We are a small survey firm, and our field crews map farmland, quarries and villages where there is nowhere to land a conventional aircraft.
We need a fixed-wing survey drone that takes off and lands vertically, built in our own workshop for our own crews.

1. Quantity: 30 aircraft a year.
2. Payload: one downward-looking mapping camera of up to 0.5 kg. Its body is 104 x 64 x 40 mm, with a lens 50 mm across standing 24 mm out of the large face and a 1/4-20 socket in one long side. Crews must reach its card and cell in the field.
3. Endurance: at least 45 minutes of mapping at about 18 m/s, plus take-off and landing.
4. Ready-to-fly mass below 7.5 kg and span below 2.4 m.
5. Transport: with propellers off, no piece larger than 1.3 x 1.0 m in plan. One person rigs it with hand tools.
6. Vertical lift of at least 1.8 times the weight, for gusts.
7. Landing on turf or on stubble 60 mm high. Allow for 140 N sideways at any foot when it touches down drifting.
8. Power from six-cell, 22.2 V packs, which our chargers suit.
9. Safety: a crew member can cut all battery power by hand, and nothing turns until it has been deliberately armed.
10. Climate: 45 °C, dust, and a short shower on the way home.
11. Cost: aim for US$5,000 an aircraft in parts and materials, without the camera.
12. We build light airframes by hand. There is no money for metal moulds or other bought tooling, and two fitters do all the assembly.

**Design reasoning**

**Two ways of flying, two sets of motors**

I start from the energy. A six-cell pack of 16 Ah weighs 1.9 kg, about as much as a 7.5 kg aircraft can spare. Hovering at about 6.7 kg on four 17-inch propellers takes an estimated 40 A, so a plain multicopter would stay up for 16 / 40 h = 24 minutes. The brief wants 45, so a wing must carry the weight. At a glide ratio of 9 the drag is 66 / 9 = 7.3 N. At 18 m/s that is 132 W, or about 11 A from the pack at 55% efficiency.

Tilting the front rotors would save the weight of a cruise motor, but it puts two pivots and two actuators into the path that holds the aircraft up. I choose four fixed lift rotors and one pusher. Nothing tilts, and each propeller suits its own job.

The rotors stand on two booms, 824 mm apart across and 1,048 mm fore and aft. A tail across the booms would have to sit behind the rear discs, which end at y = 897. The centre section would then be nearly 1.3 m long before the tail had any chord, and with one it would break the transport limit. So the wing is tailless, with a reflexed section, washout, winglets and two elevons. The price is a narrow range of balance.

The span is 2,100 mm: a 900 mm centre section and two 600 mm panels. The area is about 0.75 m², so cruise needs a lift coefficient of 66 / (198 Pa x 0.75) = 0.44.

**Keeping the booms level**

A front rotor at full thrust pulls 35 N. Its boom, a 16 x 14 mm carbon tube, leaves its aluminium sleeve 412 mm behind the rotor: 14.4 N m on 166 mm³ is 87 MPa, against some 400 for a carbon tube wound mainly lengthwise. Twist decides the spars. If one front rotor pulls and the rear one idles, the boom puts about 35 x 0.49 = 17 N m into the front spar. A 24 x 22 mm tube wound at 45 degrees gives about 570 N m/rad a side, so on its own it turns 1.7 degrees. A 16 mm tube of the same winding would turn 6. The main spar behind it is 16 x 14 mm and carries the panels.

A 13.9 mm tube in each panel slides 160 mm into the main spar. I take a 4 g pull-up: 64 N on a panel, acting 0.28 m out, makes 17.9 N m, or 147 MPa in that tube. A 9 mm pin sets the incidence in a slotted socket, so that the tube alone fixes the panel fore and aft. One M3 screw from below locks the pin.

**Foam without a mould**

At 30 a year a mould for each shell doesn't pay. I estimate $300 for a routed body shell against $850 for a moulded one. Body and panels are therefore foam shells 3.5 mm thick, routed from both sides out of 35 kg/m³ polystyrene board, then covered with light glass cloth, epoxy and paint. Each splits at its chord, so that the cutter reaches the inside, and keeps a land along its edges for glue.

The loads go through laser-cut plywood: two rails with floor, deck, shelf and nose hoop tabbed between them, and ribs in the wing. The tabs set the positions, so two fitters need no large jig. Fittings with awkward shapes are printed in nylon. Metal stays mainly where stress or heat asks for it.

**Drives**

The front rotors carry 54% of the weight, 17.9 N each in hover. That takes 0.36 N m, against 0.4 rated and 0.7 peak from a 5008 outrunner. Full thrust takes 0.36 x 35 / 17.9 = 0.7 N m, the whole of that peak, so it is for gusts only. Each motor plate sits on two slit aluminium collars. A key screw goes through the inner collar into the boom, so the motor can't roll round the tube. The hole is drilled only after the motor has been levelled.

The pusher turns a 15 x 10 inch propeller. At full throttle and no airspeed it needs 1.07 N m, above its 0.8 rating but below its 1.2 peak, so that is for seconds only. Both motor types drive directly and run in their own pairs of ball bearings.

For an elevon I put the full 198 Pa on 390 x 56 mm, acting at mid-chord: 0.12 N m. Through a 26 mm arm and a 21 mm horn the servo sees about 0.15 N m at neutral and 0.18 with the elevon fully down, against 0.2 rated and 0.5 peak. The rod stands square to the leading edge and not to the hinge, so it has a ball link at each end. Tape along the upper skin is both hinge and seal.

**Standing on stubble**

The booms lie 173 mm above the ground on 15 mm carbon legs. At a front leg, 140 N x 155 mm bends a solid 12.85 mm aluminium spigot to 104 MPa, or an estimated 170 in its fillet, against a yield of 276. Printed nylon yields at about 48, so the clamp is milled. Two screws release it with its leg. A rear leg stands 36 mm deep in the nylon fairing, whose 23 mm root sees 22 MPa.

The pusher is the awkward neighbour: upright, a blade tip clears the ground by only 19.5 mm. Longer legs would add bending moment and weight. A sensor in the motor lets its controller park the blades level instead, and the pusher runs only in the air.

**Balance, wiring and access**

The centre of gravity should lie at y = 113, 33 mm ahead of the neutral point, or 8.6% of the mean chord. The rear limit is 127. The pack rides in a tray with five screw positions 8 mm apart. Moving 1.9 kg by 32 mm shifts the aircraft's balance by 9 mm, from 111 to 120.

All five motors at full throttle draw 4 x 30 + 50 = 170 A, so the battery plug is a 180 A type. Pulling it cuts everything but the camera, which has its own cell. A button in the front air inlet must be held before the autopilot gives any output. The main supply has no fuse, because one that opened would drop the aircraft.

The lift controllers lie in the wing on aluminium plates in the airstream, and the pusher's has fins through the belly. Phase leads run inside the booms and leave through a lined slot between the spars. The compass sits out in the right wing, away from the battery leads. The camera hangs under a tray, from a cradle that stands on it on four silicone balls, and two thumb screws release the tray.

The frame is built first and glued into the lower body. The harness goes in, then the upper body closes it. Motors and legs go on from outside, and the board, power module and autopilot go in through the openings, so they can be changed later. Panels, propellers and battery come last.

**Against the brief**

- Payload: met. The cradle takes 0.5 kg on a 1/4-20 screw, and the camera lifts out for its card and cell.
- Endurance: to be tested. With 80% of the pack used and three minutes of hover, 10.8 Ah is left, or 59 minutes at 11 A.
- Mass: met by calculation. The pieces come to 5.84 kg, or 5.9 rounded up; skin cloth, paint, harness, board parts and glue bring it to 6.7 kg, against 7.5. This depends on the light foam: board of 150 kg/m³ would use up the whole allowance.
- Span: met, 2.1 m against 2.4.
- Transport: met. The centre section is about 1.15 x 0.90 m including the lead loops at the motors, against 1.3 x 1.0, and a panel with its tube is under 0.8 m long. Rigging by one person is to be tested.
- Lift: met by calculation at 15 °C, 2.1 times the weight overall and 1.95 at the front rotors, which are the worst placed. Air at 45 °C is 9% thinner, which at the same speed leaves 1.9 overall but 1.77 at the front, just short of 1.8. The front rotors must turn 1% faster there, which in thinner air stays within their peak torque, and is still to be tested on such a day.
- Side load of 140 N: met by calculation in the clamps and fairings, and in the carbon legs with 140 x 129 / 144 = 125 MPa. It also twists the boom with 140 x 173 = 24,200 N mm, or 73 MPa of shear on 333 mm³, so the tube must be specified with plies at 45 degrees, and the bought one tested.
- Stubble: met with the blades parked, with 81 mm under the pitot mast. If parking fails, a blade can strike. The autopilot must therefore check the blades before it descends, and the model has no lead for that yet.
- 22.2 V packs: met, with six cells.
- Isolation and arming: met. The missing fuse stays open: the pack's maker must say whether its protection board stops a short before the leads burn. The plug has only 10 A in hand at full throttle, so its heating at 45 °C has to be worked out.
- Heat and dust: to be tested. The controllers' temperature is still to be calculated, and the inlets need dust screens.
- Shower: to be tested. The front inlet drains through a hose to the belly, but the rear inlet has no drain and is the weak spot. It needs a drained cup too.
- Quantity and tooling: 30 a year by two fitters is to be tested. No mould is bought, as the hatch's former and the beds for the shells can be routed in our own shop.
- Cost: not costed, so US$5,000 isn't shown until the parts list is priced. Routed foam, laser-cut plywood and stock carbon tube serve it.

design.py (build123d, millimetres) builds the pieces and their assembly, and ends with product, the parts list, where each made piece names the folder of its shop programs. Its other words: bodies: what moves as one, the first standing still; joins: how the copies of a body hold; joints: a tree, each at 0 in the pose drawn; loops: pins that close a linkage; cables: drawn only; order: each copy with the way it comes from, and how far; show: about six seconds of the product at work; yearly: how many are made in a year; spec: the ratings, loads, sizes and flows of such a product; drives: what moves each axis; tools: tool points with their payload; balances: it walks, flies, swims or balances. Part 1 of 4:

FILE: design.py
"""Tailless VTOL survey drone: a foam flying wing on a carbon and plywood frame, four lift rotors, a pusher and two elevons.

The nose points to -y and +x is the aircraft's left. Of two copies, the first is the left one.
"""

import functools
import math

from build123d import *


# ---- Wing and body
SPAN = 2100
SEAM_X = 450  # the outer panels come off here
PART_Z = 184  # the body's chord plane, where its two shells meet
WALL = 3.5  # of the foam shells, which are routed from extruded polystyrene
PLY = 3
# x, nose y, tail y | above the chord: top, its y, top at the tail | below it: bottom, its y, bottom at the tail | ridge before the pusher
BODY_ROWS = [
    (0, -277, 347, 62, 70, 32, 76, 70, 30, 14),
    (12, -277, 347, 62, 70, 32, 76, 70, 30, 11),
    (30, -273, 347, 59, 70, 30, 75, 70, 30, 1),
    (55, -259, 347, 51, 72, 24, 72, 72, 28, 0),
    (70, -238, 347, 45, 75, 20, 68, 75, 25, 0),
    (85, -201, 347, 40, 80, 16, 59, 80, 20, 0),
    (100, -149, 347, 37, 85, 13, 46, 85, 14, 0),
    (115, -95, 348, 35, 92, 8, 33, 92, 8, 0),
    (135, -55, 349, 34, 100, 3, 23, 100, 3, 0),
    (165, -34, 354, 33, 110, 1.5, 18, 110, 1.5, 0),
    (250, 0, 383, 31, 138, 1.5, 17, 138, 1.5, 0),
    (350, 41, 418, 29, 168, 1.5, 16, 168, 1.5, 0),
    (SEAM_X, 81, 447, 28, 195, 1.5, 15, 195, 1.5, 0),
]
BODY_STATIONS = [0, 12, 24, 36, 47, 57, 66, 74, 81, 88, 95, 102, 109, 117, 126, 137, 150, 167, 187, 210, 235, 260, 285, 308, 328, 345, 359, 370, 379, 387, 394, 400, 406, 412, 418, 424, 430, 436, 442, 448, 454, 460]
WINGLET_T = 10
TIP_X = SPAN / 2 - WINGLET_T
TIP_ROW = (TIP_X, 211, 458, 17, 285, 1.5, 9, 285, 1.5, 0)
TIP_NOSE_Z, TIP_TAIL_Z = 203, 219  # dihedral and washout
BODY_END, PANEL_START, PANEL_END = SEAM_X - PLY, SEAM_X + PLY, TIP_X - PLY
TAIL_Y, TAIL_W = 345, 186  # the flat that carries the firewall
CORNER_R = 7  # of the openings in the foam
WINGLET_OUTLINE = [(203, 192), (290, 192), (458, 213), (447, 404)]  # y, z: nose, heel, tail, top
WINGLET_BOW, WINGLET_EDGE_R = (294, 316), 3  # a point of its curved leading edge
BEAD_Y, BEAD = (218, 392), 6  # the fillet of epoxy at its root

# ---- Booms and legs
BOOM_X, BOOM_Z, BOOM_D = 412, 173, 16
TUBE_WALL = 1  # of all carbon tubes
ROTOR_Y = (-366, 682)
SLEEVE_D, SLEEVE_WALL, SLEEVE_Y = 19.05, 1.4, (46, 300)  # 3/4 inch tube
SLEEVE_SLOT = (10, 44)  # for the phase leads
GUARD_WALL, GUARD_LIP, BUSH_L = 1, 1.2, 8  # of the linings where those leads enter and leave a boom
POD_DEPTH, POD_FLAT, POD_HALF, POD_NOSE, POD_RISE = 28, 14, 34, 56, 7  # the swelling of the wing round each boom
FAIRING_Y, FAIRING_W = (424, 488), 46
FILLET_Y = (65, 85)
LEG_D, LEG_Y, FOOT_H = 15, (30, 472), 3
# Every leg is made for 140 N sideways at its foot, twice what a 3 g touchdown with drift on turf asks.
LEG_TOP, LEG_CHAMFER = BOOM_Z - 18, 0.7
SPIGOT_D, SPIGOT_L, SPIGOT_BORE = 12.85, 26, (8, 20)  # bonded in a front leg; its bore ends short of the root
SPIGOT_FILLET, POST_FILLET = 0.762, 3.048  # the corners of two bull-nose cutters
LEG_CLAMP_L, LEG_CLAMP_W, LEG_CLAMP_WALL = 24, 42, 2.2
LEG_EAR_X, LEG_EAR_Z, CAP_EAR_T, CLAMP_EAR_T, CAP_FILLET = 16.5, -6.5, 3, 4.5, 3.3  # the ears lie under the boom's axis
LEG_SOCKET_D, LEG_SOCKET_L, LEG_SOCKET_PLAY = (23, 21), 36, 0.1  # a rear leg stands in it
LEG_BAND, LEG_SLIT, LEG_LUGS, LEG_PINCH_Y = 8, 1.2, 10, 14  # the slit band at its mouth, which a screw draws shut
COLLAR_W, COLLAR_H, COLLAR_T, COLLAR_Y, COLLAR_R, COLLAR_SCREW_X = 24, 11, 7, 18.5, 10.4, 8.5  # two slit collars carry each motor plate
COLLAR_SLIT, COLLAR_EAR, PINCH_Y, COLLAR_FLAT = 2.5, 4, -13.3, -3.5
KEY_HOLE = 3  # M3 in one wall of the boom: a screw through the inner collar enters it and keeps the motor upright
MOTOR_PLATE_W, MOTOR_PLATE_T = 48, 3.04
BOOM_Y = (ROTOR_Y[0] - MOTOR_PLATE_W / 2 + 1, ROTOR_Y[1] + MOTOR_PLATE_W / 2 - 1)

# ---- Spars and ribs
# The front spar is the torque tube that holds the booms in pitch: 24 x 22 wound at 45 degrees, 570 N m/rad a side. The main spar carries the panels.
SPAR_D, FRONT_SPAR_D, SPAR_Y, SPAR_TOP = 16, 24, (126, 225), PART_Z + 16
SPAR_Z, FRONT_SPAR_Z = SPAR_TOP - SPAR_D / 2, SPAR_TOP - FRONT_SPAR_D / 2
BAY_Y = 180  # between the spars
JOINER_W, JOINER_L, JOINER_WALL, JOINER_SPIGOT = 24, 24, 2.4, (30, 16)  # length and bore of the spigot in the front spar
GLUE = 0.15  # play of a bonded tube
WING_TUBE_D, WING_TUBE_X = 13.9, (290, 640)  # slides in the main spar
TUBE_NOSE = (7, 8, 10)  # diameter at the tip, length of the cone, length of the spigot
PANEL_SPAR_D, PANEL_SPAR = 10, (Vector(SEAM_X + 1, 176, 190), Vector(TIP_X - 1, 272, 211))
INNER_RIB_X, PANEL_RIB_X, OUTER_RIB_X = 270, WING_TUBE_X[1] - PLY / 2, 915
PIN_D, PIN_L, PIN_Y, PIN_Z, PIN_TIP, PIN_FLANGE = 9, 22, 318, 187, 2, (18, 1.5)
PIN_GROOVE, LOCK_X, LOCK_AHEAD = (4.4, 4), 14, 4.3  # root and width of its groove; the lock screw lies in that, so far from the seam and ahead of the pin's axis
PIN_PLAY, PIN_FLOAT, SOCKET_WALL = 0.2, 1.2, 2  # the socket is a slot: the wing tube alone places the panel fore and aft
SEAM_PLUG_Y, SEAM_PLUG_Z, SEAM_PLUG, PLUG_WINDOW = 258, 190, (12, 6, 14), (26, 14)  # the plug hangs on its lead, and comes out through the window

# ---- Plywood frame and what it carries
RAIL_X, RAIL_NOSE = 66, -153  # inner faces
FLOOR_Z, DECK_Z, SHELF_Z = 134, SPAR_TOP, 163  # undersides
FLOOR_TABS, DECK_TABS, SHELF_TABS, TAB_L, TAB_PLAY = (-55, 50, 130), (-115, -40, 30, 180, 255), (255, 315), 20, 0.2
FIREWALL_T, FIREWALL_TAB_Z, FIREWALL_BOSS_R = 4, 182, 22
FORMER_Y, FORMER_TAB_Z = -144, 172  # its back face
PASSAGE_W, PASSAGE_TOP = 86, 214  # for the battery, through the deck and the nose former
# Mass and balance, ready to fly; the neutral point lies at y 146 and the mean chord is 383.
#   The pieces weigh 5840 g at y 101; glass, epoxy and paint 300 at 214; the harness 410 at 169; the board's parts 70 at 274; glue 100 at 150.
#   In all 6720 g at y 113, a margin of 8.6% of the chord. Each front rotor hovers at 17.9 N and 0.36 N m.
#   The battery's tray trims that from y 111 to 120, and 127 is the rear limit, at 5%.
BATTERY, BATTERY_PAD_T, BATTERY_LEADS = (74, 168, 67), 2, 70  # its leads leave its top so far behind its middle
SLED, SLED_T, SLED_SKID, SLED_H = (82, 176), 1.6, 2, 12  # the battery's tray, which takes a pack 4 over its length
SLED_SCREW_X, SLED_SCREW_Y, SLED_EAR, SLED_EAR_Y = 49, -74, (14, 44, 3), 4
TRIM_STEP, TRIM_HOLES, TRIM = 8, 5, -1  # a row of holes in each ear moves the pack by 32 in all; the hole in use, from the middle one
BATTERY_Y = SLED_SCREW_Y - SLED_EAR_Y + TRIM * TRIM_STEP
STRAP_W, STRAP_T, STRAP_Y = 20, 1.2, (-42, 42)  # from the middle of the pack
TRAY, TRAY_Y, TRAY_Z = (128, 111), 165.5, DECK_Z + PLY  # the camera hangs under this tray and lifts out with it
TRAY_SCREWS = [(s * 30, 116) for s in (1, -1)]
AUTOPILOT, AUTOPILOT_Y, AUTOPILOT_PAD_T = (84, 44, 13), 102, 3  # on the floor, next to the centre of gravity
SOCKET_X, SOCKET_Y, SOCKET = [9.5 * (k + 0.5) for k in range(4)], (AUTOPILOT_Y - 14, AUTOPILOT_Y), (7.5, 4, 3)  # two rows of eight in its top
RADIO, RADIO_AT = (57, 30, 13), (96, 153)  # y, z on the rail
GNSS, GNSS_AT, GNSS_BAY = (38, 38, 11), (-225, 55, 178), 46  # with the compass, out in the right wing and away from the battery, its leads and the magnets
SWITCH, SWITCH_AT = (10, 8), (0, 99)  # diameter and height of the arming button, which lies in the floor of the front inlet and is pressed from above
BUZZER, BUZZER_AT = (12, 9), (60, 166)
RECEIVER, RECEIVER_AT = (34, 20, 8), (8, 180)
AIRSPEED, AIRSPEED_AT = (24, 20, 10), (48, 158)
POWER_MODULE, MODULE_Y, MODULE_SCREW_X, MODULE_FOOT = (68, 30, 12), 54, 26, 4  # on the floor behind the pack, its socket facing the hatch
QS10, QS10_TONGUE = (32, 16, 32), (28, 12, 10)  # the battery plug
CAMERA, LENS_D, LENS_L, TRIPOD_Z, TRIPOD_HOLE = (104, 64, 40), 50, 24, 22, 6.8
BUFFER_D, BUFFER_H, BUFFER_NECK, BUFFER_HEAD = 12, 10, 6, (8, 2)  # four of 2.5 N/mm under 0.46 kg: 23 Hz, against 70 Hz and more from the propellers
BUFFERS = [(s * 39, BAY_Y + y) for y in (-21, 21) for s in (1, -1)]
CRADLE, CRADLE_T, CRADLE_LIP, CRADLE_DROP = (92, 56), 1.52, (56, 50), 42  # its lip reaches down through the tray; the camera's screw lies that far under its top
FINGER_HOLE, FINGER_X = (22, 30), 17
BEZEL_D, WINDOW_D, WINDOW_T, WINDOW_Z = 66, 62, 2, 121
BOARD, BOARD_CORNER, BOARD_Y, BOARD_SPACER = (84, 56, 1.6), 3, 274, 5
BOARD_HOLES = [(s * 24, y) for y in (-22.5, 22.5) for s in (1, -1)]
BOARD_Z = DECK_Z - BOARD_SPACER
BATTERY_TERMINALS, PUSHER_SOCKET, SERVO_SOCKET = [(0, -17), (0, -1)], (0, 19), (21, 12)  # the board hangs face down, so its +x is the aircraft's right
LIFT_SOCKET_X, LIFT_SOCKET_Y = 36.5, (-12, 5.5)
LIFT_SOCKETS = [(s * LIFT_SOCKET_X, y) for s in (1, -1) for y in LIFT_SOCKET_Y]
XT60_PITCH, XT60_HOLE, XT60_H, XH_PITCH = 7.2, 4.5, 29, 2.5  # the five controllers' sockets, and their height with the plug in; the servo rail's socket
TERMINAL, TERMINAL_HOLE, TERMINAL_PINS = (13, 10), 1.5, [(2.54 * i, 2.54 * k) for i in range(-2, 3) for k in range(-2, 3)]  # pressed in, with an M6 thread for a lug
TERMINAL_PIN, TERMINAL_THREAD = 1.12, 8.5
LUG_PALM, LUG_TUBE, LUG_OUT, LUG_H = (11, 2), (6.8, 4.8), 11.5, 18  # a lug for 10 mm2, angled away from the board
SHROUD_WALL, SHROUD_PLAY, SHROUD_H, SHROUD_OUT = 1.6, 0.2, (14, 29), 17  # the guard round both terminals: heights of its walls and of the barrier between the poles
LIFT_ESC, ESC_BAY, ESC_X, ESC_Z, ESC_PLATE_T, ESC_PITCH = (60, 26, 11), (92, 66), 328, 165, 1.52, 29
ESC_SCREWS = [(s * (ESC_BAY[0] / 2 - 6), y * (ESC_BAY[1] / 2 - 6)) for y in (-1, 1) for s in (1, -1)]
PUSHER_ESC, PUSHER_ESC_Y = (70, 32, 14), 322
FINS, FINS_Y, FIN_T, FIN_COUNT, SINK_BASE = (48, 25, 34), 320.5, 1, 8, (70, 29, 2)  # its heat sink reaches through the belly cover into the airstream
PITOT_D, PITOT_L, PITOT_AT, MAST, MAST_TOP = 4, 100, (0, -10, 84), (10, 30), 117  # under the forward belly, away from the wing and the rotors
PITOT_BACK, NIPPLE_Y, NIPPLE_D, NIPPLE_H = 12, (2, 9), 2, 9  # from the middle of the mast
HOSE_X = 59  # where its hoses come up through the floor

# ---- Hatch, covers and aerials
HATCH_W, HATCH_Y, HATCH_T, HATCH_LAP = 136, (-105, 90), 1, 6.5
HATCH_MAGNETS = [(s * 53, y) for y in (-88, 60) for s in (1, -1)]  # the front and the rear pair have opposite poles up
COVER_W, COVER_Y, COVER_T, COVER_GAP = 2 * RAIL_X, (108, 223), 1.2, 0.4
COVER_MAGNETS = [(s * 58.5, y) for y in (126, 190) for s in (1, -1)]
WELL_W, WELL_Y, WELL_H, WELL_T = 32, (HATCH_Y[1] - HATCH_LAP, COVER_Y[0]), 20, 1.2  # the front cooling inlet; a finger in it lifts the hatch or the top cover
WELL_SILL, WELL_BAFFLE, WELL_BACK = 6, 2.5, 6  # how far its sill and its baffle end under its top, and how far it reaches under the top cover
WELL_LEG_W, WELL_FOOT_X, WELL_FOOT_L = 8, PASSAGE_W / 2 + 1, 10  # its two legs stand on the deck, in line with the arming button
DRAIN_AT, DRAIN_OUT, DRAIN_BENDS, DRAIN_HOSE, DRAIN_L = (10, 95), 88, (202, 178), (6, 4), 6  # its drain, where the hose leaves the belly, and the heights of its bends
VENT_Y, VENT_W, VENT_L, VENT_LIP = 214, 22, 6, 1.4  # the rear cooling inlet
BELLY_W, BELLY_Y, BELLY_T, BELLY_SLOT = 120, (240, 338), 2.2, (22, 4)
BELLY_SCREWS = [(s * 51, y) for y in (250, 320) for s in (1, -1)]
MAGNET_D, MAGNET_H, POST_D = 6, 3, 9
AERIAL_X, AERIAL_Y, AERIAL_Z, AERIAL_LEAN, AERIAL_L = 22, 235, 221, 10.5, 220
SMA_D = 6.35  # 1/4-36 thread of an SMA socket
STUB_AT, STUB_L, STUB_TURN, STUB_DROOP = (74, 4, 232), 40, -35, 11

# ---- Drives
LIFT_MOTOR = dict(d=57, top=23.5, seat=27, stator=50, stack=8, shaft=4, boss=18, stud=4, outlet=8)  # 5008 outrunner
PUSHER_MOTOR = dict(d=50, top=40, seat=46, stator=41, stack=20, shaft=6, boss=18, stud=20, outlet=14)  # 4120 outrunner
MOTOR_PCD, MOTOR_BASE_D, MOTOR_BASE_H = 25, 33, 8  # four M3 on a 25 circle
MOTOR_Z = BOOM_Z + COLLAR_H + MOTOR_PLATE_T
PROP_SCREW_X, PROP_HUB_D, PROP_HUB_T, PROP_PLATE_T = 6, 20, 5, 1.52  # two M3 at 12
# radius, chord, thickness, pitch angle, rise
LIFT_BLADE = [(0, 25, 4.6, 0, 0), (16, 24, 4.4, 3, 0), (32, 29, 4, 15, 2), (50, 40, 3.8, 22, 4.5), (70, 44, 3.5, 19, 5.5), (100, 40, 3, 14.5, 6), (140, 33, 2.5, 10.5, 6), (180, 25, 2, 8.5, 6), (205, 19, 1.7, 7.5, 6), (212, 14, 1.4, 7, 6), (215, 6, 1, 7, 6)]
PUSHER_BLADE = [(*row, 0) for row in [(0, 15, 8, 0), (20, 16, 7, 32), (45, 24, 5.5, 38), (80, 31, 4.5, 27), (112, 30, 3.6, 20), (145, 24, 2.8, 15.5), (172, 17, 2, 13), (186, 11, 1.5, 12), (190.5, 4, 1, 12)]]  # 15 x 10 inch
ROTORS = [(1, 0, 26.5, -1), (-1, 0, -12.5, 1), (1, 1, -42, 1), (-1, 1, 14.5, -1)]  # side, front or rear, blade angle at rest, 1 turns anticlockwise
PUSHER_Z, PUSHER_ANGLE, PUSHER_HUB_T = 210, 42, 10
MOUNT_T, MOUNT_SCREWS = 3.04, [(s * x, down) for x, down in ((27, 10), (12, 29)) for s in (1, -1)]
PUSHER_CLOCK = 45  # the motor's leads leave its rim downward and to the right, between two mount screws
SPINNER_D, SPINNER_L, SPINNER_THREAD = 20, 26, 13

# ---- Elevons
ELEVON_X, HINGE_Y = 645, (394, 402)  # the hinge's y at the elevon's root and at the tip
HINGE_GAP, ELEVON_GAP, ELEVON_LAND, ELEVON_BEVEL = 1, 1.5, 1.5, 40
ELEVON_UP, ELEVON_DOWN = 22, 28
TAPE_W, TAPE_T, STRIP = 18, 0.2, (0.6, 5)
LINK_YAW, ARM_AT, ARM_L, ARM_T, ARM_OUT = 12, (803, 272, 204.5), 26, 2.5, 13.5  # the linkage stands square to the leading edge
SERVO, SERVO_NOSE, SERVO_EARS = (30, 13, 28), 8, (-11.5, 25.5)
SERVO_BAY, SERVO_BAY_OUT, PATCH_LAP = (60, 52), 4, 9  # the opening under it, along and across its axis
TOP_PATCH_AT, TOP_PATCH = (757, 238), (80, 44)  # the film on the upper skin, inboard of the servo's arm
HORN_BACK, HORN_H, HORN_BASE, HORN_TONGUE = 22, 21, (24, 9, 1.2), (16, 3.2, 5)
BALL_D, BALL_OUT, LINK_L, LINK_THREAD, ROD_D, ROD_THREAD = 4.8, 4.6, 13, 7, 2, 12

M3_CLEAR, BLIND_NUT_D, BLIND_NUT_HOLE, INSERT_D, INSERT_GRIP = 3.4, 4.2, 4.3, 4, 0.08
BOTH = (1, -1)
UP, DOWN, AFT, FORE, LEFT, RIGHT = (0, 0, 1), (0, 0, -1), (0, 1, 0), (0, -1, 0), (1, 0, 0), (-1, 0, 0)
STANDING = (Align.CENTER, Align.CENTER, Align.MIN)
HANGING = (Align.CENTER, Align.CENTER, Align.MAX)


# ================================================================ The skin

def ease(t):
    t = min(max(t, 0), 1)
    return t * t * (3 - 2 * t)


def read(rows, x):
    """The row at x, on curves that pass through the given rows and never overshoot them."""
    rates = [[(v - u) / (b[0] - a[0]) for u, v in zip(a, b)] for a, b in zip(rows, rows[1:])]
    slopes = [rates[0], *([2 * p * q / (p + q) if p * q > 0 else 0 for p, q in zip(a, b)] for a, b in zip(rates, rates[1:])), rates[-1]]
    k = min(sum(x >= r[0] for r in rows[1:]), len(rows) - 2)
    h = rows[k + 1][0] - rows[k][0]
    t = (x - rows[k][0]) / h
    return [(1 + 2 * t) * (1 - t) ** 2 * a + t * (1 - t) ** 2 * h * p + t * t * (3 - 2 * t) * b + t * t * (t - 1) * h * q for a, b, p, q in zip(rows[k], rows[k + 1], slopes[k], slopes[k + 1])]


@functools.cache
def row_at(x):
    return read(BODY_ROWS if abs(x) <= SEAM_X else [BODY_ROWS[-1], TIP_ROW], abs(x))


def chord_z(x, y):
    out, (_, nose, tail, *_) = max(abs(x) - SEAM_X, 0) / (TIP_X - SEAM_X), row_at(x)
    return PART_Z + out * (TIP_NOSE_Z - PART_Z + (TIP_TAIL_Z - TIP_NOSE_Z) * (y - nose) / (tail - nose))


def nose_curve(y, nose, peak):
    return math.sqrt(max(1 - (max(peak - y, 0) / (peak - nose)) ** 2.2, 0))


def depth(x, y, side):
    """How far the reflexed section stands from its chord, above (side 1) or below (-1)."""
    _, nose, tail, top, crest, tail_top, bottom, keel, tail_bottom, ridge = row_at(x)
    full, peak, end = (top, crest, tail_top) if side > 0 else (bottom, keel, tail_bottom)
    if y < peak:
        return full * nose_curve(y, nose, peak)
    t = (y - peak) / (tail - peak)
    return end + (full - end) * (1 - 2.1 * t**2 + 1.1 * t**3) + ridge * t**4 if side > 0 else end + (full - end) * (1 - t**2.2)


def skin_z(x, y, side):
    _, nose, tail, *_ = row_at(x)
    plain, off = depth(x, y, side), POD_HALF - abs(abs(x) - BOOM_X)
    if side > 0:
        return chord_z(x, y) + plain + POD_RISE * ease(off / POD_HALF) * ((y - nose) / (tail - nose)) ** 8
    return chord_z(x, y) - plain - (POD_DEPTH * nose_curve(y, nose, nose + POD_NOSE) - plain) * ease(off / (POD_HALF - POD_FLAT))


def hinge_y(x):
    return HINGE_Y[0] + (HINGE_Y[1] - HINGE_Y[0]) * (abs(x) - ELEVON_X) / (TIP_X - ELEVON_X)


def room_span(x):
    """The station whose section the room follows (further out where the body's flank is steep), and the room's front and back."""
    station = abs(x) + WALL * ease(abs(x) / 40) * ease((300 - abs(x)) / 100)
    _, nose, tail, *_ = row_at(station)
    return station, nose + 8, hinge_y(x) - 10 if abs(x) >= SEAM_X else tail + 2


def room_z(x, y, side):
    """The inside of a shell. It runs out through the chord and leaves a land to glue along both edges; between the rails it is open to the firewall."""
    station, front, back = room_span(x)
    lips = (depth(station, front, side) - WALL + 2) * math.exp((front - y) / 10)
    lips += max(depth(station, back, side) - WALL + 2, 0) * math.exp((y - back) / 14) * ease((abs(x) - RAIL_X) / 22)
    return chord_z(x, y) + side * (depth(station, y, side) - WALL - lips)


def spread(front, back, count):
    """Places from front to back that crowd toward both ends."""
    return [front + (back - front) * (1 - math.cos(math.pi * (0.04 + 0.86 * k / count)) - (1 - math.cos(0.04 * math.pi))) / (math.cos(0.04 * math.pi) - math.cos(0.9 * math.pi)) for k in range(count + 1)]


def curve(points):
    return Edge.make_spline([Vector(p) for p in points], parameters=list(range(len(points))))


def aerofoil(x):
    _, nose, tail, *_ = row_at(x)
    ys = [nose + (tail - nose) * (1 - math.cos(k * math.pi / 28)) for k in range(15)]
    points = [(x, y, skin_z(x, y, -1)) for y in ys[:0:-1]] + [(x, y, skin_z(x, y, 1)) for y in ys]
    return Wire([curve(points), Edge.make_line(points[-1], points[0])])


def under(points, base):
    """The outline between a curve and the level base."""
    a, b = points[0], points[-1]
    corners = [b, (b[0], b[1], base), (a[0], a[1], base), a]
    return Wire([curve(points), *(Edge.make_line(p, q) for p, q in zip(corners, corners[1:]))])


def band(top, bottom):
    """The outline between two curves."""
    return Wire([curve(top), Edge.make_line(top[-1], bottom[-1]), curve(bottom[::-1]), Edge.make_line(bottom[0], top[0])])


def room(stations, side):
    return Solid.make_loft([under([(x, y, room_z(x, y, side)) for y in spread(*room_span(x)[1:], 24)], PART_Z + (-20 if side > 0 else 60)) for x in stations])


def across(stations):
    """A loft starts beyond the centreline, so that it crosses it smoothly."""
    return [-x for x in stations[6:0:-1]] + stations


@functools.cache
def body_loft():
    return Solid.make_loft([aerofoil(x) for x in across(BODY_STATIONS)])


@functools.cache
def body_skin():
    """The left half."""
    return body_loft().split(Plane.YZ).split(Plane.YZ.offset(BODY_END), Keep.BOTTOM)


@functools.cache
def panel_skin():
    return Solid.make_loft([aerofoil(PANEL_START + (PANEL_END - PANEL_START) * k / 8) for k in range(9)])


def patch(width, ys, side, offset=0.0, base=PART_Z, x=0.0):
    """The solid between the level base and a patch of the skin, moved outward by offset."""
    xs, ys = [x + width * (k / 16 - 0.5) for k in range(17)], [ys[0] + (ys[1] - ys[0]) * k / 10 for k in range(11)]
    return Solid.make_loft([under([(x, y, skin_z(x, y, side) + side * offset) for y in ys], base) for x in xs])


def rounded(width, ys, radius, x=0.0):
    """A rounded rectangle in plan, from ys[0] to ys[1]."""
    with BuildSketch(mode=Mode.PRIVATE) as plan:
        with Locations((x, sum(ys) / 2)):
            RectangleRounded(width, ys[1] - ys[0], radius)
    return plan.sketch


def prism(plan, low=0.0, high=500.0):
    return [Solid.extrude(face.moved(Location((0, 0, low))), (0, 0, high - low)) for face in plan.faces()]


def hatch_opening(play=0.0):
    return rounded(HATCH_W - 2 * (HATCH_LAP + play), (HATCH_Y[0] + HATCH_LAP + play, HATCH_Y[1] - HATCH_LAP - play), CORNER_R - play)


def opening(width, ys, play=0.0):
    return rounded(width - 2 * play, (ys[0] + play, ys[1] - play), CORNER_R - play)


def receiver_opening(play=0.0):
    return rounded(GNSS_BAY - 2 * play, (GNSS_AT[1] - GNSS_BAY / 2 + play, GNSS_AT[1] + GNSS_BAY / 2 - play), CORNER_R - play, GNSS_AT[0])


JOINER_FLOOR = BOOM_Z - SLEEVE_D / 2 - JOINER_WALL - 0.5


def joiner_pockets():
    """In the left half of the lower shell."""
    with BuildSketch(mode=Mode.PRIVATE) as plan:
        with Locations(*[(BOOM_X, y) for y in SPAR_Y]):
            RectangleRounded(JOINER_W + 3, JOINER_L + 3, 3.5)
    return plan.sketch


def body_cuts(side):
    """What the router cuts through a shell, in plan. The gap for the front inlet is a cut of its own between two openings."""
    with BuildSketch(mode=Mode.PRIVATE) as plan:
        add(rounded(TAIL_W + 2 * CORNER_R, (TAIL_Y, TAIL_Y + 40), CORNER_R))
        for s in BOTH:
            add(rounded(FAIRING_W + 0.4, (FAIRING_Y[0], FAIRING_Y[1]), CORNER_R, s * BOOM_X))
        if side > 0:
            add(hatch_opening())
            add(opening(COVER_W, COVER_Y))
            with Locations(*[(s * (AERIAL_X + 1.5), AERIAL_Y) for s in BOTH]):
                Circle(6.5)
            with Locations(STUB_AT[:2]):
                Circle(4)
        else:
            add(opening(BELLY_W, BELLY_Y))
            with Locations((0, BAY_Y)):
                Circle(BEZEL_D / 2 + 0.1)
            with Locations(*[(s * ESC_X, BAY_Y) for s in BOTH]):
                RectangleRounded(ESC_BAY[0] + 0.2, ESC_BAY[1] + 0.2, CORNER_R)
            with Locations(*[(s * (SEAM_X - LOCK_X), PIN_Y - LOCK_AHEAD) for s in BOTH]):
                Circle(4)  # for the wing's lock screw
            with Locations((DRAIN_OUT, DRAIN_AT[1])):
                Circle((DRAIN_HOSE[0] + GLUE) / 2)
            add(receiver_opening())
            with Locations(PITOT_AT[:2]):
                SlotOverall(MAST[1] + 0.2, MAST[0] + 0.2, rotation=90)
    return [plan.sketch, rounded(WELL_W + 0.2, (WELL_Y[0] - 2 * CORNER_R, WELL_Y[1] + 2 * CORNER_R), CORNER_R)] if side > 0 else [plan.sketch]


def body_half(side):
    """The left half of a shell, before it is hollowed."""
    return body_skin().split(Plane.XY.offset(PART_Z), Keep.TOP if side > 0 else Keep.BOTTOM)


def body_room(side):
    return room(across(BODY_STATIONS[:26] + [365, 386, 407, 428, SEAM_X - 1]), side)


def body_hollows(side):
    """What is routed out of the inner side of that half."""
    hollows = [body_room(side)]
    if side < 0:
        with BuildPart(mode=Mode.PRIVATE) as channel:  # for the boom
            with BuildSketch(Plane.XZ):
                with Locations((BOOM_X, BOOM_Z + 15)):
                    SlotCenterToCenter(30, SLEEVE_D + GLUE, rotation=90)
            extrude(amount=-FAIRING_Y[1])
            add(prism(joiner_pockets(), JOINER_FLOOR))
        hollows.append(channel.part)
    return hollows


def body_shell(side):
    with BuildPart() as shell:
        add(body_half(side))
        for hollow in body_hollows(side):
            add(hollow, mode=Mode.SUBTRACT)
        mirror(about=Plane.YZ)
        for cuts in body_cuts(side):
            add(prism(cuts), mode=Mode.SUBTRACT)
    return shell.part


def make_upper_body():
    return body_shell(1)


def make_lower_body():
    return body_shell(-1)


# ================================================================ Outer panels and elevons

def hinge_point(x):
    """The hinge runs straight along the upper skin."""
    a, b = (Vector(s, hinge_y(s), skin_z(s, hinge_y(s), 1) + TAPE_T / 2) for s in (ELEVON_X + 50, TIP_X - 50))
    return a + (b - a) * ((x - a.X) / (b.X - a.X))


HINGE_AT, HINGE_WAY = hinge_point(ELEVON_X), (hinge_point(TIP_X) - hinge_point(ELEVON_X)).normalized()
LINK_OUT = Vector(math.cos(math.radians(LINK_YAW)), math.sin(math.radians(LINK_YAW)), 0)  # along the servo's axis
LINK_AFT = Vector(-LINK_OUT.Y, LINK_OUT.X, 0)
SERVO_AT = Vector(ARM_AT) - LINK_OUT * ARM_OUT  # under its ears


def on_link_line(y):
    """Where the linkage's plane crosses the upper skin."""
    p = Vector(ARM_AT) + LINK_AFT * ((y - ARM_AT[1]) / LINK_AFT.Y)
    return Vector(p.X, p.Y, skin_z(p.X, p.Y, 1))


HORN_Y = hinge_y(on_link_line(HINGE_Y[0]).X) + HORN_BACK
HORN_AT, HORN_AFT = on_link_line(HORN_Y), (on_link_line(HORN_Y + 10) - on_link_line(HORN_Y - 10)).normalized()
HORN_UP, HORN_EYE = LINK_OUT.cross(HORN_AFT), (4 - HORN_BACK, HORN_H)
EYES = (Vector(ARM_AT) + Vector(0, 0, ARM_L), HORN_AT + HORN_AFT * HORN_EYE[0] + HORN_UP * HORN_EYE[1])  # on the arm, on the horn
BALLS = [eye + LINK_OUT * (ARM_T / 2 + BALL_OUT) for eye in EYES]
ROD_WAY = (BALLS[1] - BALLS[0]).normalized()
ROD_L = round((BALLS[1] - BALLS[0]).length - 2 * (LINK_L - LINK_THREAD) - 1)


def behind_hinge(gap, root):
    with BuildSketch(mode=Mode.PRIVATE) as plan:
        Polygon((root, hinge_y(root) + gap), (SPAN / 2, hinge_y(SPAN / 2) + gap), (SPAN / 2, 500), (root, 500), align=None)
        fillet(plan.vertices().sort_by(Axis.Y)[0], 5)  # the router leaves it round
    return plan.sketch


def link_slot(at, length, width):
    with BuildSketch(mode=Mode.PRIVATE) as plan:
        with Locations((at[0], at[1])):
            SlotOverall(length, width, rotation=90 + LINK_YAW)
    return plan.sketch


def arm_slot():
    """The servo's arm swings in it."""
    return link_slot(ARM_AT, 28, 7)


SERVO_BAY_AT = SERVO_AT + LINK_OUT * SERVO_BAY_OUT + LINK_AFT * (sum(SERVO_EARS) / 2)


def servo_bay():
    """A hexagon key reaches the servo's screws through it, and the servo drops out."""
    with BuildSketch(mode=Mode.PRIVATE) as plan:
        with Locations((SERVO_BAY_AT.X, SERVO_BAY_AT.Y)):
            RectangleRounded(*SERVO_BAY, CORNER_R, rotation=LINK_YAW)
    return plan.sketch


def horn_slot():
    return link_slot(tuple(HORN_AT), HORN_TONGUE[0] + 1.2, HORN_TONGUE[1] + 0.3)


@functools.cache
def panel_shell(side):
    halves = []
    for x in (SEAM_X, TIP_X):  # the chord surface twists with the washout
        _, nose, tail, *_ = row_at(x)
        ys = (nose - 0.1 * (tail - nose), tail + 0.1 * (tail - nose))
        halves.append(Wire.make_polygon([(x, y, chord_z(x, y)) for y in ys] + [(x, y, PART_Z + side * 80) for y in ys[::-1]]))
    with BuildPart() as shell:
        add(panel_skin())
        add(Solid.make_loft(halves, ruled=True), mode=Mode.INTERSECT)
        add(room([SEAM_X + (TIP_X - SEAM_X) * k / 8 for k in range(9)], side), mode=Mode.SUBTRACT)
        add(prism(behind_hinge(-HINGE_GAP / 2, ELEVON_X - ELEVON_GAP)), mode=Mode.SUBTRACT)
        add(prism(arm_slot() if side > 0 else servo_bay()), mode=Mode.SUBTRACT)
    return shell.part


def mirrored(part):
    with BuildPart() as other:
        add(part)
        mirror(about=Plane.YZ, mode=Mode.REPLACE)
    return other.part


def make_left_upper_panel():
    return panel_shell(1)


def make_left_lower_panel():
    return panel_shell(-1)


def make_right_upper_panel():
    return mirrored(panel_shell(1))


def make_right_lower_panel():
    return mirrored(panel_shell(-1))


def bevel_plane():
    """The elevon's undercut nose: x along the hinge, y down the bevel, z into the foam."""
    aft = Vector(0, 0, 1).cross(HINGE_WAY).normalized()
    normal = aft * math.cos(math.radians(ELEVON_BEVEL)) + HINGE_WAY.cross(aft) * math.sin(math.radians(ELEVON_BEVEL))
    return Plane(HINGE_AT + aft * (HINGE_GAP / 2) - Vector(0, 0, ELEVON_LAND), x_dir=HINGE_WAY, z_dir=normal)


@functools.cache
def make_left_elevon():
    with BuildPart() as elevon:
        add(panel_skin())
        add(prism(behind_hinge(HINGE_GAP / 2, ELEVON_X)), mode=Mode.INTERSECT)
        split(bisect_by=bevel_plane())
        split(bisect_by=Plane.YZ.offset(PANEL_END - ELEVON_GAP), keep=Keep.BOTTOM)
        add(prism(horn_slot()), mode=Mode.SUBTRACT)
    return elevon.part


def make_right_elevon():
    return mirrored(make_left_elevon())


def make_left_hinge_tape():
    sections = []
    for k in range(5):
        x = ELEVON_X + 5 + (PANEL_END - ELEVON_X - 8) * k / 4
        low = [(x, y, skin_z(x, y, 1)) for y in (hinge_y(x) - TAPE_W / 2, hinge_y(x) + TAPE_W / 2)]
        sections.append(Wire.make_polygon(low + [(x, y, z + TAPE_T) for x, y, z in low[::-1]]))
    with BuildPart() as tape:
        add(Solid.make_loft(sections))
    return tape.part


def make_right_hinge_tape():
    return mirrored(make_left_hinge_tape())


PATCH = [size + 2 * PATCH_LAP for size in SERVO_BAY]


def film_on(centre, size, side):
    """Self-adhesive film on the left panel's skin, square to the linkage."""
    sections = []
    for out in (-0.5, 0, 0.5):
        spots = [Vector(centre) + LINK_OUT * (out * size[0]) + LINK_AFT * ((k / 4 - 0.5) * size[1]) for k in range(5)]
        sections.append(band(*([(p.X, p.Y, skin_z(p.X, p.Y, side) + side * thick) for p in spots] for thick in (0, TAPE_T))))
    with BuildPart() as film:
        add(Solid.make_loft(sections))
    return film.part


def make_left_servo_patch():
    """Over the opening under the servo"""
    return film_on(SERVO_BAY_AT, PATCH, -1)


def make_right_servo_patch():
    return mirrored(make_left_servo_patch())


def make_left_top_patch():
    return film_on(TOP_PATCH_AT, TOP_PATCH, 1)


def make_right_top_patch():
    return mirrored(make_left_top_patch())


STRIP_L = PANEL_END - ELEVON_X - 16


def make_elevon_strip():
    """Carbon strip on the bevel, which keeps the elevon straight"""
    with BuildPart() as strip:
        Box(STRIP_L, STRIP[1], STRIP[0], align=STANDING)
    return strip.part


def winglet_outline():
    nose, heel, tail, top = WINGLET_OUTLINE
    with BuildSketch(mode=Mode.PRIVATE) as outline:
        with BuildLine():
            Polyline(nose, heel, tail, top)
            ThreePointArc(top, WINGLET_BOW, nose)
        make_face()
        for corner, radius in ((nose, 10), (heel, 200), (tail, 4), (top, 9)):
            fillet(outline.vertices().sort_by_distance((*corner, 0))[0], radius)
    return outline.sketch


def make_winglet():
    with BuildPart() as winglet:
        extrude(winglet_outline(), amount=WINGLET_T / 2, both=True)
        fillet([e for face in winglet.faces().filter_by(Plane.XY) for e in face.edges()], WINGLET_EDGE_R)
    return winglet.part


def make_left_winglet_bead():
    """Blends the winglet into the upper skin, and thins out toward both ends."""
    sections = []
    for y in spread(*BEAD_Y, 14):
        size = BEAD * (0.4 + 0.6 * math.sin(math.pi * (y - BEAD_Y[0]) / (BEAD_Y[1] - BEAD_Y[0])))
        corner, toe = (Vector(x, y, skin_z(x, y, 1)) for x in (TIP_X, TIP_X - size))
        top, hollow = corner + (0, 0, size), corner + Vector(-1, 0, 1) * (0.35 * size)
        sections.append(Wire([Edge.make_line(toe, corner), Edge.make_line(corner, top), Edge.make_three_point_arc(top, hollow, toe)]))
    with BuildPart() as bead:
        add(Solid.make_loft(sections))
    return bead.part


def make_right_winglet_bead():
    return mirrored(make_left_winglet_bead())


def make_horn():
    length, width, thick = HORN_BASE
    with BuildPart() as horn:
        with BuildSketch():
            RectangleRounded(length, width, 2)
        extrude(amount=thick)
        with BuildSketch():  # the tongue is glued through the elevon
            SlotOverall(*HORN_TONGUE[:2])
        extrude(amount=-HORN_TONGUE[2])
        with BuildSketch(Plane.XZ) as fin:
            with Locations(HORN_EYE):
                Circle(3.2)
            with Locations((0, thick / 2)):
                Rectangle(length - 3, thick)
            make_hull()
            with Locations(HORN_EYE):
                Circle(1.1, mode=Mode.SUBTRACT)
        extrude(amount=ARM_T / 2, both=True)
    return horn.part


def make_pushrod():
    with BuildPart() as rod:
        Cylinder(ROD_D / 2, ROD_L)  # M2 at both ends
    return rod.part


def mirrored_plan(plan, hand):
    return plan if hand > 0 else plan.mirror(Plane.YZ)



def board_of(outline, thickness=PLY):
    with BuildPart() as board:
        extrude(outline, amount=thickness / 2, both=True)
    return board.part


def skin_outline(x):
    """The wing's section at x, as y and z."""
    return Face(Plane.YZ.offset(x).to_local_coords(aerofoil(x)))


def room_outline(spots):
    """The room's section along spots (place in the sketch, x, y)."""
    return Face(band(*([(u, room_z(x, y, side)) for u, x, y in spots] for side in BOTH)))


def rib_span(x):
    """From where to where the room is high enough for a rib."""
    _, front, back = room_span(x)
    ys = [y for y in range(round(front), round(back)) if room_z(x, y, 1) - room_z(x, y, -1) > 6]
    return ys[0], ys[-1]


def rib_outline(x, ys=None):
    return room_outline([(y, x, y) for y in spread(*(ys or rib_span(x)), 20)])


def panel_spar_at(x):
    a, b = PANEL_SPAR
    p = a + (b - a) * ((x - a.X) / (b.X - a.X))
    return p.Y, p.Z


SLANTED_HOLE = (PANEL_SPAR_D + 0.7, PANEL_SPAR_D + 0.2)  # the panel's spar passes the ribs at 9 degrees


def lightening(x, ys, web=4.5, heights=room_z):
    """A slot between ys that leaves a web above and below."""
    top, bottom = min(heights(x, y, 1) for y in ys) - web, max(heights(x, y, -1) for y in ys) + web
    with BuildSketch(mode=Mode.PRIVATE) as slot:
        with Locations((sum(ys) / 2, (top + bottom) / 2)):
            SlotOverall(ys[1] - ys[0], round(top - bottom))
    return slot.sketch


def make_seam_rib():
    x = SEAM_X - PLY / 2
    with BuildSketch() as rib:
        add(skin_outline(x))
        with Locations((SPAR_Y[1], SPAR_Z)):
            Circle((SPAR_D + GLUE) / 2, mode=Mode.SUBTRACT)
        with Locations((PIN_Y, PIN_Z)):  # takes the wing socket's pilot
            SlotCenterToCenter(PIN_FLOAT, PIN_D + PIN_PLAY + 2 * SOCKET_WALL + GLUE, mode=Mode.SUBTRACT)
        with Locations((SEAM_PLUG_Y, SEAM_PLUG_Z)):
            Rectangle(SEAM_PLUG[0] + 2 * GLUE, SEAM_PLUG[1] + 2 * GLUE, mode=Mode.SUBTRACT)
        for ys in ((104, 144), (150, 208), (340, 380)):
            add(lightening(x, ys, 5, skin_z), mode=Mode.SUBTRACT)
    return board_of(rib.sketch)


def make_root_rib():
    x = SEAM_X + PLY / 2
    with BuildSketch() as rib:
        add(skin_outline(x))
        with Locations((SPAR_Y[1], SPAR_Z)):
            Circle((WING_TUBE_D + GLUE) / 2, mode=Mode.SUBTRACT)
        with Locations(panel_spar_at(x)):
            SlotOverall(*SLANTED_HOLE, mode=Mode.SUBTRACT)
        with Locations((PIN_Y, PIN_Z)):
            Circle((PIN_D + GLUE) / 2, mode=Mode.SUBTRACT)
        with Locations((SEAM_PLUG_Y, SEAM_PLUG_Z)):
            RectangleRounded(*PLUG_WINDOW, 4, mode=Mode.SUBTRACT)
        for ys in ((104, 162), (340, 380)):
            add(lightening(x, ys, 5, skin_z), mode=Mode.SUBTRACT)
    return board_of(rib.sketch)


def make_tip_rib():
    x = TIP_X - PLY / 2
    with BuildSketch() as rib:
        add(skin_outline(x))
        with Locations(panel_spar_at(x)):
            SlotOverall(*SLANTED_HOLE, mode=Mode.SUBTRACT)
        for ys in ((232, 260), (284, 322), (328, 366)):
            add(lightening(x, ys, 4.5, skin_z), mode=Mode.SUBTRACT)
    return board_of(rib.sketch)


def spar_holes():
    with BuildSketch(mode=Mode.PRIVATE) as holes:
        for y, z, diameter in zip(SPAR_Y, (FRONT_SPAR_Z, SPAR_Z), (FRONT_SPAR_D, SPAR_D)):
            with Locations((y, z)):
                Circle((diameter + GLUE) / 2)
    return holes.sketch


def make_inner_rib():
    with BuildSketch() as rib:
        add(rib_outline(INNER_RIB_X))
        add(spar_holes(), mode=Mode.SUBTRACT)
        with Locations((BAY_Y, SPAR_Z - 4)):
            RectangleRounded(62, 24, 4, mode=Mode.SUBTRACT)  # leads of the lift controllers
        with Locations((SEAM_PLUG_Y + 6, SEAM_PLUG_Z - 2)):
            SlotOverall(36, 12, mode=Mode.SUBTRACT)  # servo lead
        add(lightening(INNER_RIB_X, (58, 106)), mode=Mode.SUBTRACT)
    return board_of(rib.sketch)


def make_panel_rib():
    with BuildSketch() as rib:
        add(rib_outline(PANEL_RIB_X))
        with Locations((SPAR_Y[1], SPAR_Z)):
            Circle((WING_TUBE_D + GLUE) / 2, mode=Mode.SUBTRACT)
        with Locations(panel_spar_at(PANEL_RIB_X)):
            SlotOverall(*SLANTED_HOLE, mode=Mode.SUBTRACT)
        add(lightening(PANEL_RIB_X, (246, 305)), mode=Mode.SUBTRACT)
    return board_of(rib.sketch)


def make_outer_rib():
    """Bears the skin midway between the servo and the tip."""
    with BuildSketch() as rib:
        add(rib_outline(OUTER_RIB_X))
        with Locations(panel_spar_at(OUTER_RIB_X)):
            SlotOverall(*SLANTED_HOLE, mode=Mode.SUBTRACT)
        add(lightening(OUTER_RIB_X, (268, 330)), mode=Mode.SUBTRACT)
    return board_of(rib.sketch)


SERVO_RIB_AT = SERVO_AT - LINK_OUT * (PLY / 2)


def make_servo_rib():
    """Square to the servo's axis; its x runs aft from that axis."""
    spots = [(u, *tuple(SERVO_RIB_AT + LINK_AFT * u)[:2]) for u in spread(-88, 98, 20)]
    a, b = PANEL_SPAR
    spar = a + (b - a) * ((SERVO_RIB_AT - a).dot(LINK_OUT) / (b - a).dot(LINK_OUT))
    with BuildSketch() as rib:
        add(room_outline(spots))
        with Locations((SERVO[0] / 2 - SERVO_NOSE, ARM_AT[2] + SERVO[1] / 2 + 0.2)):  # open below, so that the servo comes out
            Rectangle(SERVO[0] + 0.4, 3 * SERVO[1], align=(Align.CENTER, Align.MAX), mode=Mode.SUBTRACT)
        with Locations(*[(u, ARM_AT[2]) for u in SERVO_EARS]):
            Circle(1.15, mode=Mode.SUBTRACT)
        with Locations(((spar - SERVO_RIB_AT).dot(LINK_AFT), spar.Z)):
            Circle(PANEL_SPAR_D / 2 + 0.15, mode=Mode.SUBTRACT)
    return board_of(rib.sketch)


RAIL_WINDOWS = [((-132, -22), (146, 193)), ((-14, 28), (144, 166)), ((78, 108), (169, 191)), ((149, 211), (139, 196)), ((243, 299), (171, 196))]  # y and z

def make_rail():
    with BuildSketch() as rail:
        add(rib_outline(RAIL_X + PLY / 2, (RAIL_NOSE, TAIL_Y)))
        with Locations((TAIL_Y, FIREWALL_TAB_Z)):
            Rectangle(2 * FIREWALL_T, TAB_L)
        add(spar_holes(), mode=Mode.SUBTRACT)
        with Locations(*[(y, z + PLY / 2) for z, tabs in ((FLOOR_Z, FLOOR_TABS), (DECK_Z, DECK_TABS), (SHELF_Z, SHELF_TABS)) for y in tabs]):
            Rectangle(TAB_L + TAB_PLAY, PLY + TAB_PLAY, mode=Mode.SUBTRACT)
        with Locations((FORMER_Y - PLY / 2, FORMER_TAB_Z)):
            Rectangle(PLY + TAB_PLAY, TAB_L + TAB_PLAY, mode=Mode.SUBTRACT)
        for ys, zs in RAIL_WINDOWS:
            with Locations((sum(ys) / 2, sum(zs) / 2)):
                RectangleRounded(ys[1] - ys[0], zs[1] - zs[0], 6, mode=Mode.SUBTRACT)
    return board_of(rail.sketch)


def tabbed(half, tabs):
    """A plate between the rails, from the corners of its left half, with its tabs."""
    with BuildSketch(mode=Mode.PRIVATE) as plate:
        Polygon(*half, *[(-x, y) for x, y in half[::-1]], align=None)
        with Locations(*[(0, y) for y in tabs]):
            Rectangle(2 * (RAIL_X + PLY), TAB_L)
    return plate.sketch


def make_floor():
    """Its tongue lies in the nose former; the battery's tray slides on the two strips beside its windows."""
    with BuildSketch() as floor:
        add(tabbed([(PASSAGE_W / 2, RAIL_NOSE), (PASSAGE_W / 2, FORMER_Y), (49, FORMER_Y), (RAIL_X, -105), (RAIL_X, FLOOR_TABS[-1] + TAB_L / 2 + 3)], FLOOR_TABS))
        with Locations(*[(s * x, y) for x, y in ((MODULE_SCREW_X, MODULE_Y), (SLED_SCREW_X, SLED_SCREW_Y)) for s in BOTH]):
            Circle(BLIND_NUT_HOLE / 2, mode=Mode.SUBTRACT)
        with Locations((HOSE_X, PITOT_AT[1] + sum(NIPPLE_Y) / 2)):
            SlotOverall(14, 6, rotation=90, mode=Mode.SUBTRACT)
        for ys in ((-136, -82), (-66, -26), (-14, 32)):
            add(rounded(62, ys, 8), mode=Mode.SUBTRACT)
        with Locations((0, AUTOPILOT_Y)):
            RectangleRounded(AUTOPILOT[0] - 28, AUTOPILOT[1] - 24, 4, mode=Mode.SUBTRACT)
    return board_of(floor.sketch)


def make_nose_former():
    """A hoop through which the battery reaches into the nose; it hangs the floor's front end from the rails."""
    with BuildSketch() as former:
        add(room_outline([(x, x, FORMER_Y - PLY / 2) for x in (RAIL_X * (k / 10 - 1) for k in range(21))]))
        with Locations((0, FORMER_TAB_Z)):
            Rectangle(2 * (RAIL_X + PLY), TAB_L)
        with BuildSketch(mode=Mode.SUBTRACT) as passage:
            with Locations((0, FLOOR_Z)):
                Rectangle(PASSAGE_W + TAB_PLAY, PASSAGE_TOP - FLOOR_Z, align=(Align.CENTER, Align.MIN))
            fillet(passage.vertices().group_by(Axis.Y)[-1], 6)
    return board_of(former.sketch)


LEAD_SLOT = (51, 246)  # in the deck, behind the main spar


def make_deck():
    with BuildSketch() as deck:
        add(tabbed([(RAIL_X, FORMER_Y), (RAIL_X, 280), (50, 304)], DECK_TABS))
        add(rounded(PASSAGE_W, (RAIL_NOSE, COVER_Y[0]), 3), mode=Mode.SUBTRACT)  # over the pack, its plug and the autopilot
        add(rounded(2 * RAIL_X - 19, (SLED_SCREW_Y - 7, 26), 6), mode=Mode.SUBTRACT)  # for fingers, and for the ears and screws of the battery's tray
        add(rounded(CAMERA[0] + 8, (SPAR_Y[0] + FRONT_SPAR_D / 2, SPAR_Y[1] - SPAR_D / 2), 3), mode=Mode.SUBTRACT)
        with Locations(*HATCH_MAGNETS):
            Circle(MAGNET_D / 2 + 0.05, mode=Mode.SUBTRACT)
        with Locations(*TRAY_SCREWS, *[(x, BOARD_Y + y) for x, y in BOARD_HOLES]):
            Circle(BLIND_NUT_HOLE / 2, mode=Mode.SUBTRACT)
        with Locations(LEAD_SLOT):
            RectangleRounded(16, 12, 3, mode=Mode.SUBTRACT)
        with Locations((0, BOARD_Y)):
            RectangleRounded(64, 26, 6, mode=Mode.SUBTRACT)
    return board_of(deck.sketch)


def make_shelf():
    with BuildSketch() as shelf:
        add(tabbed([(RAIL_X, BELLY_Y[0] + 2), (RAIL_X, TAIL_Y - 5)], SHELF_TABS))
        add(rounded(BOARD[0] + 4, (BELLY_Y[0] - 20, BOARD_Y + BOARD[1] / 2 + 1), 4), mode=Mode.SUBTRACT)  # the board passes
        add(rounded(2 * RAIL_X - 8, (BELLY_SCREWS[0][1] + 6, BOARD_Y + BOARD[1] / 2 + 1), 2), mode=Mode.SUBTRACT)  # and the leads of its plugs
        with Locations((0, FINS_Y)):
            Rectangle(FINS[0] + 0.4, FINS[1] + 0.4, mode=Mode.SUBTRACT)
        with Locations(*BELLY_SCREWS):
            Circle(BLIND_NUT_HOLE / 2, mode=Mode.SUBTRACT)
    return board_of(shelf.sketch)


def make_avionics_tray():
    """Two thumb screws hold it on the deck; the camera's cradle stands on it on four buffers."""
    with BuildSketch() as tray:
        with Locations((0, TRAY_Y)):
            RectangleRounded(*TRAY, CORNER_R)
        with Locations(*TRAY_SCREWS):
            Circle(M3_CLEAR / 2, mode=Mode.SUBTRACT)
        with Locations(*COVER_MAGNETS):
            Circle(MAGNET_D / 2 + 0.05, mode=Mode.SUBTRACT)
        with Locations(*BUFFERS):
            Circle(BUFFER_NECK / 2, mode=Mode.SUBTRACT)
        add(rounded(CRADLE_LIP[0] + 7, (SPAR_Y[0] + 6, BAY_Y + CRADLE[1] / 2), 6), mode=Mode.SUBTRACT)  # the cradle's lip, the camera's lead, fingers
        add(rounded(WELL_W + 4, (WELL_Y[0], WELL_Y[1] + WELL_BACK + 1), 3), mode=Mode.SUBTRACT)  # passes the front inlet on its way out
    return board_of(tray.sketch)


AIR_SLOT, AIR_SLOT_AT = (30, 20), (44, 179)


def make_firewall():
    xs = [TAIL_W * (k / 12 - 0.5) for k in range(13)]
    with BuildSketch() as wall:
        with BuildLine():
            top = Spline(*[(x, skin_z(max(abs(x), 31), TAIL_Y, 1) + 2.5) for x in xs])
            bottom = Spline(*[(x, skin_z(x, TAIL_Y, -1)) for x in xs])
            Line(top @ 0, bottom @ 0)
            Line(top @ 1, bottom @ 1)
        make_face()
        with Locations((0, PUSHER_Z)):
            Circle(FIREWALL_BOSS_R)
        with Locations(*[(x, PUSHER_Z - down) for x, down in MOUNT_SCREWS]):
            Circle(BLIND_NUT_HOLE / 2, mode=Mode.SUBTRACT)
        with Locations(*[(s * (RAIL_X + PLY / 2), FIREWALL_TAB_Z) for s in BOTH]):
            Rectangle(PLY + TAB_PLAY, TAB_L + TAB_PLAY, mode=Mode.SUBTRACT)
        with Locations(*[(s * AIR_SLOT_AT[0], AIR_SLOT_AT[1]) for s in BOTH]):
            SlotOverall(*AIR_SLOT, mode=Mode.SUBTRACT)  # cooling air leaves here; the pusher's leads pass the right one
    return board_of(wall.sketch, FIREWALL_T)


def make_battery_pad():
    with BuildSketch() as pad:
        RectangleRounded(BATTERY[0] - 4, BATTERY[1] - 8, 5)
    return board_of(pad.sketch, BATTERY_PAD_T)


SLED_TOP = SLED_SKID + SLED_T


def make_battery_tray():
    """The pack is strapped into it on the bench. It slides on its skids, between which the straps pass, and two screws hold it at the place that balances.
    At 3 g its plate bears 2 MPa, or its ears 6 if the load is upward."""
    (width, length), (ear_w, ear_l, ear_t) = SLED, SLED_EAR
    with BuildPart() as tray:
        with BuildSketch():
            RectangleRounded(width, length, 3)
        extrude(amount=SLED_H)
        with Locations((0, 0, SLED_TOP)):
            Box(width - 2 * SLED_T, length - 4, SLED_H, align=STANDING, mode=Mode.SUBTRACT)
        Box(width - 4 * SLED_T, length, SLED_SKID, align=STANDING, mode=Mode.SUBTRACT)
        with BuildSketch(Plane.YZ):  # the skids' noses
            Polygon((-length / 2, 0), (20 - length / 2, 0), (8 - length / 2, SLED_SKID), (-length / 2, SLED_SKID), align=None)
        extrude(amount=width, both=True, mode=Mode.SUBTRACT)
        with BuildSketch():
            with Locations(*[(s * (width + ear_w - SLED_T) / 2, SLED_EAR_Y) for s in BOTH]):
                RectangleRounded(ear_w + SLED_T, ear_l, 1.5)
            with Locations(*[(s * SLED_SCREW_X, SLED_EAR_Y) for s in BOTH]):
                with GridLocations(0, TRIM_STEP, 1, TRIM_HOLES):
                    Circle(M3_CLEAR / 2, mode=Mode.SUBTRACT)
        extrude(amount=ear_t)
        with BuildSketch():
            with Locations(*[(s * (BATTERY[0] / 2 + STRAP_T), y) for y in STRAP_Y for s in BOTH]):
                Rectangle(2 * STRAP_T, STRAP_W + 2)
            with GridLocations(36, 2 * STRAP_Y[1] - 16, 2, 3):
                RectangleRounded(28, 24, 5)
        extrude(amount=SLED_TOP, mode=Mode.SUBTRACT)
    return tray.part


def make_autopilot_pad():
    with BuildSketch() as pad:
        RectangleRounded(AUTOPILOT[0] - 4, AUTOPILOT[1] - 4, 3)
        Rectangle(AUTOPILOT[0] - 28, AUTOPILOT[1] - 24, mode=Mode.SUBTRACT)
    return board_of(pad.sketch, AUTOPILOT_PAD_T)


def make_camera_window():
    with BuildSketch() as pane:
        Circle(WINDOW_D / 2)
    return board_of(pane.sketch, WINDOW_T)


# ================================================================ Hatch, covers and fittings

def make_hatch():
    with BuildPart() as hatch:
        add(patch(HATCH_W, HATCH_Y, 1, HATCH_T))
        add(hatch_former(), mode=Mode.SUBTRACT)
    return hatch.part


@functools.cache
def hatch_former():
    """The inside of the hatch, carried on beyond its edges."""
    return patch(HATCH_W + 16, (HATCH_Y[0] - 8, HATCH_Y[1] + 8), 1, 0, PART_Z - 5)


def skin_cover(width, ys, side, plan, posts, post_z, outer=None, thick=COVER_T, x=0.0):
    """A thin piece of the skin with a rim round it and posts that end on the level post_z. plan(inset) gives its outline."""
    width, ys = width + 8, (ys[0] - 4, ys[1] + 4)
    with BuildSketch(mode=Mode.PRIVATE) as pads:
        with Locations(*posts):
            Circle(POST_D / 2)
    with BuildPart() as cover:
        add(outer or patch(width, ys, side, x=x))
        add(prism(plan(COVER_GAP)), mode=Mode.INTERSECT)
        split(bisect_by=Plane.XY.offset(post_z), keep=Keep.TOP if side > 0 else Keep.BOTTOM)
        for sunk, inset in ((thick, COVER_GAP + thick), (5, -2)):
            add(patch(width, ys, side, -sunk, x=x) & prism(plan(inset) - pads.sketch)[0], mode=Mode.SUBTRACT)
    return cover.part


def magnet_pockets(places, z):
    return [Solid.make_cylinder(MAGNET_D / 2 + 0.05, MAGNET_H, Plane((x, y, z))) for x, y in places]


def hatch_rim(inset):
    """A lug at its back enters the front inlet: the hatch drops in one way round only, and a finger lifts it there."""
    return hatch_opening(inset) + rounded(WELL_W - 2 * (WELL_T + 0.4 + inset), (WELL_Y[0] - 10, HATCH_Y[1] - inset), 3 - inset)


def make_hatch_frame():
    """Locates the hatch in its opening and carries its magnets"""
    with BuildPart() as frame:
        add(skin_cover(HATCH_W, HATCH_Y, 1, hatch_rim, HATCH_MAGNETS, TRAY_Z, hatch_former()))
        add(prism(rounded(HATCH_W - 44, (HATCH_Y[0] + 18, HATCH_Y[1] - 18), 10)), mode=Mode.SUBTRACT)
        add(magnet_pockets(HATCH_MAGNETS, TRAY_Z), mode=Mode.SUBTRACT)
    return frame.part


def make_top_cover():
    with BuildPart() as cover:
        add(skin_cover(COVER_W, COVER_Y, 1, functools.partial(opening, COVER_W, COVER_Y), COVER_MAGNETS, TRAY_Z + PLY))
        add(magnet_pockets(COVER_MAGNETS, TRAY_Z + PLY), mode=Mode.SUBTRACT)
        add(prism(rounded(VENT_W + 0.1, (VENT_Y - VENT_L / 2 - 0.05, VENT_Y + VENT_L / 2 + 0.05), 2)), mode=Mode.SUBTRACT)
    return cover.part


def make_rear_vent():
    """A cooling inlet; its back wall stands higher and scoops the air."""
    with BuildPart() as scoop:
        with BuildSketch(Plane.XY.offset(-4)):
            RectangleRounded(VENT_W, VENT_L, 2)
            RectangleRounded(VENT_W - 2, VENT_L - 2, 1, mode=Mode.SUBTRACT)
        extrude(amount=8)
        split(bisect_by=Plane((0, 0, VENT_LIP), z_dir=(0, -0.25, 1)), keep=Keep.BOTTOM)
    return scoop.part


WELL_Z = math.floor(skin_z(WELL_W / 2, WELL_Y[1], 1))


def make_drain_hose():
    """From the front inlet through a window of the left rail to the belly, falling all the way"""
    (x, y), top = DRAIN_AT, WELL_Z - WELL_H
    with BuildPart() as hose:
        with BuildLine():
            FilletPolyline((x, y, top), (x, y, DRAIN_BENDS[0]), (DRAIN_OUT, y, DRAIN_BENDS[1]), (DRAIN_OUT, y, skin_z(DRAIN_OUT, y, -1)), radius=3.2 * DRAIN_HOSE[0])
        with BuildSketch(Plane((x, y, top))):
            Circle(DRAIN_HOSE[0] / 2)
            Circle(DRAIN_HOSE[1] / 2, mode=Mode.SUBTRACT)
        sweep()
    return hose.part
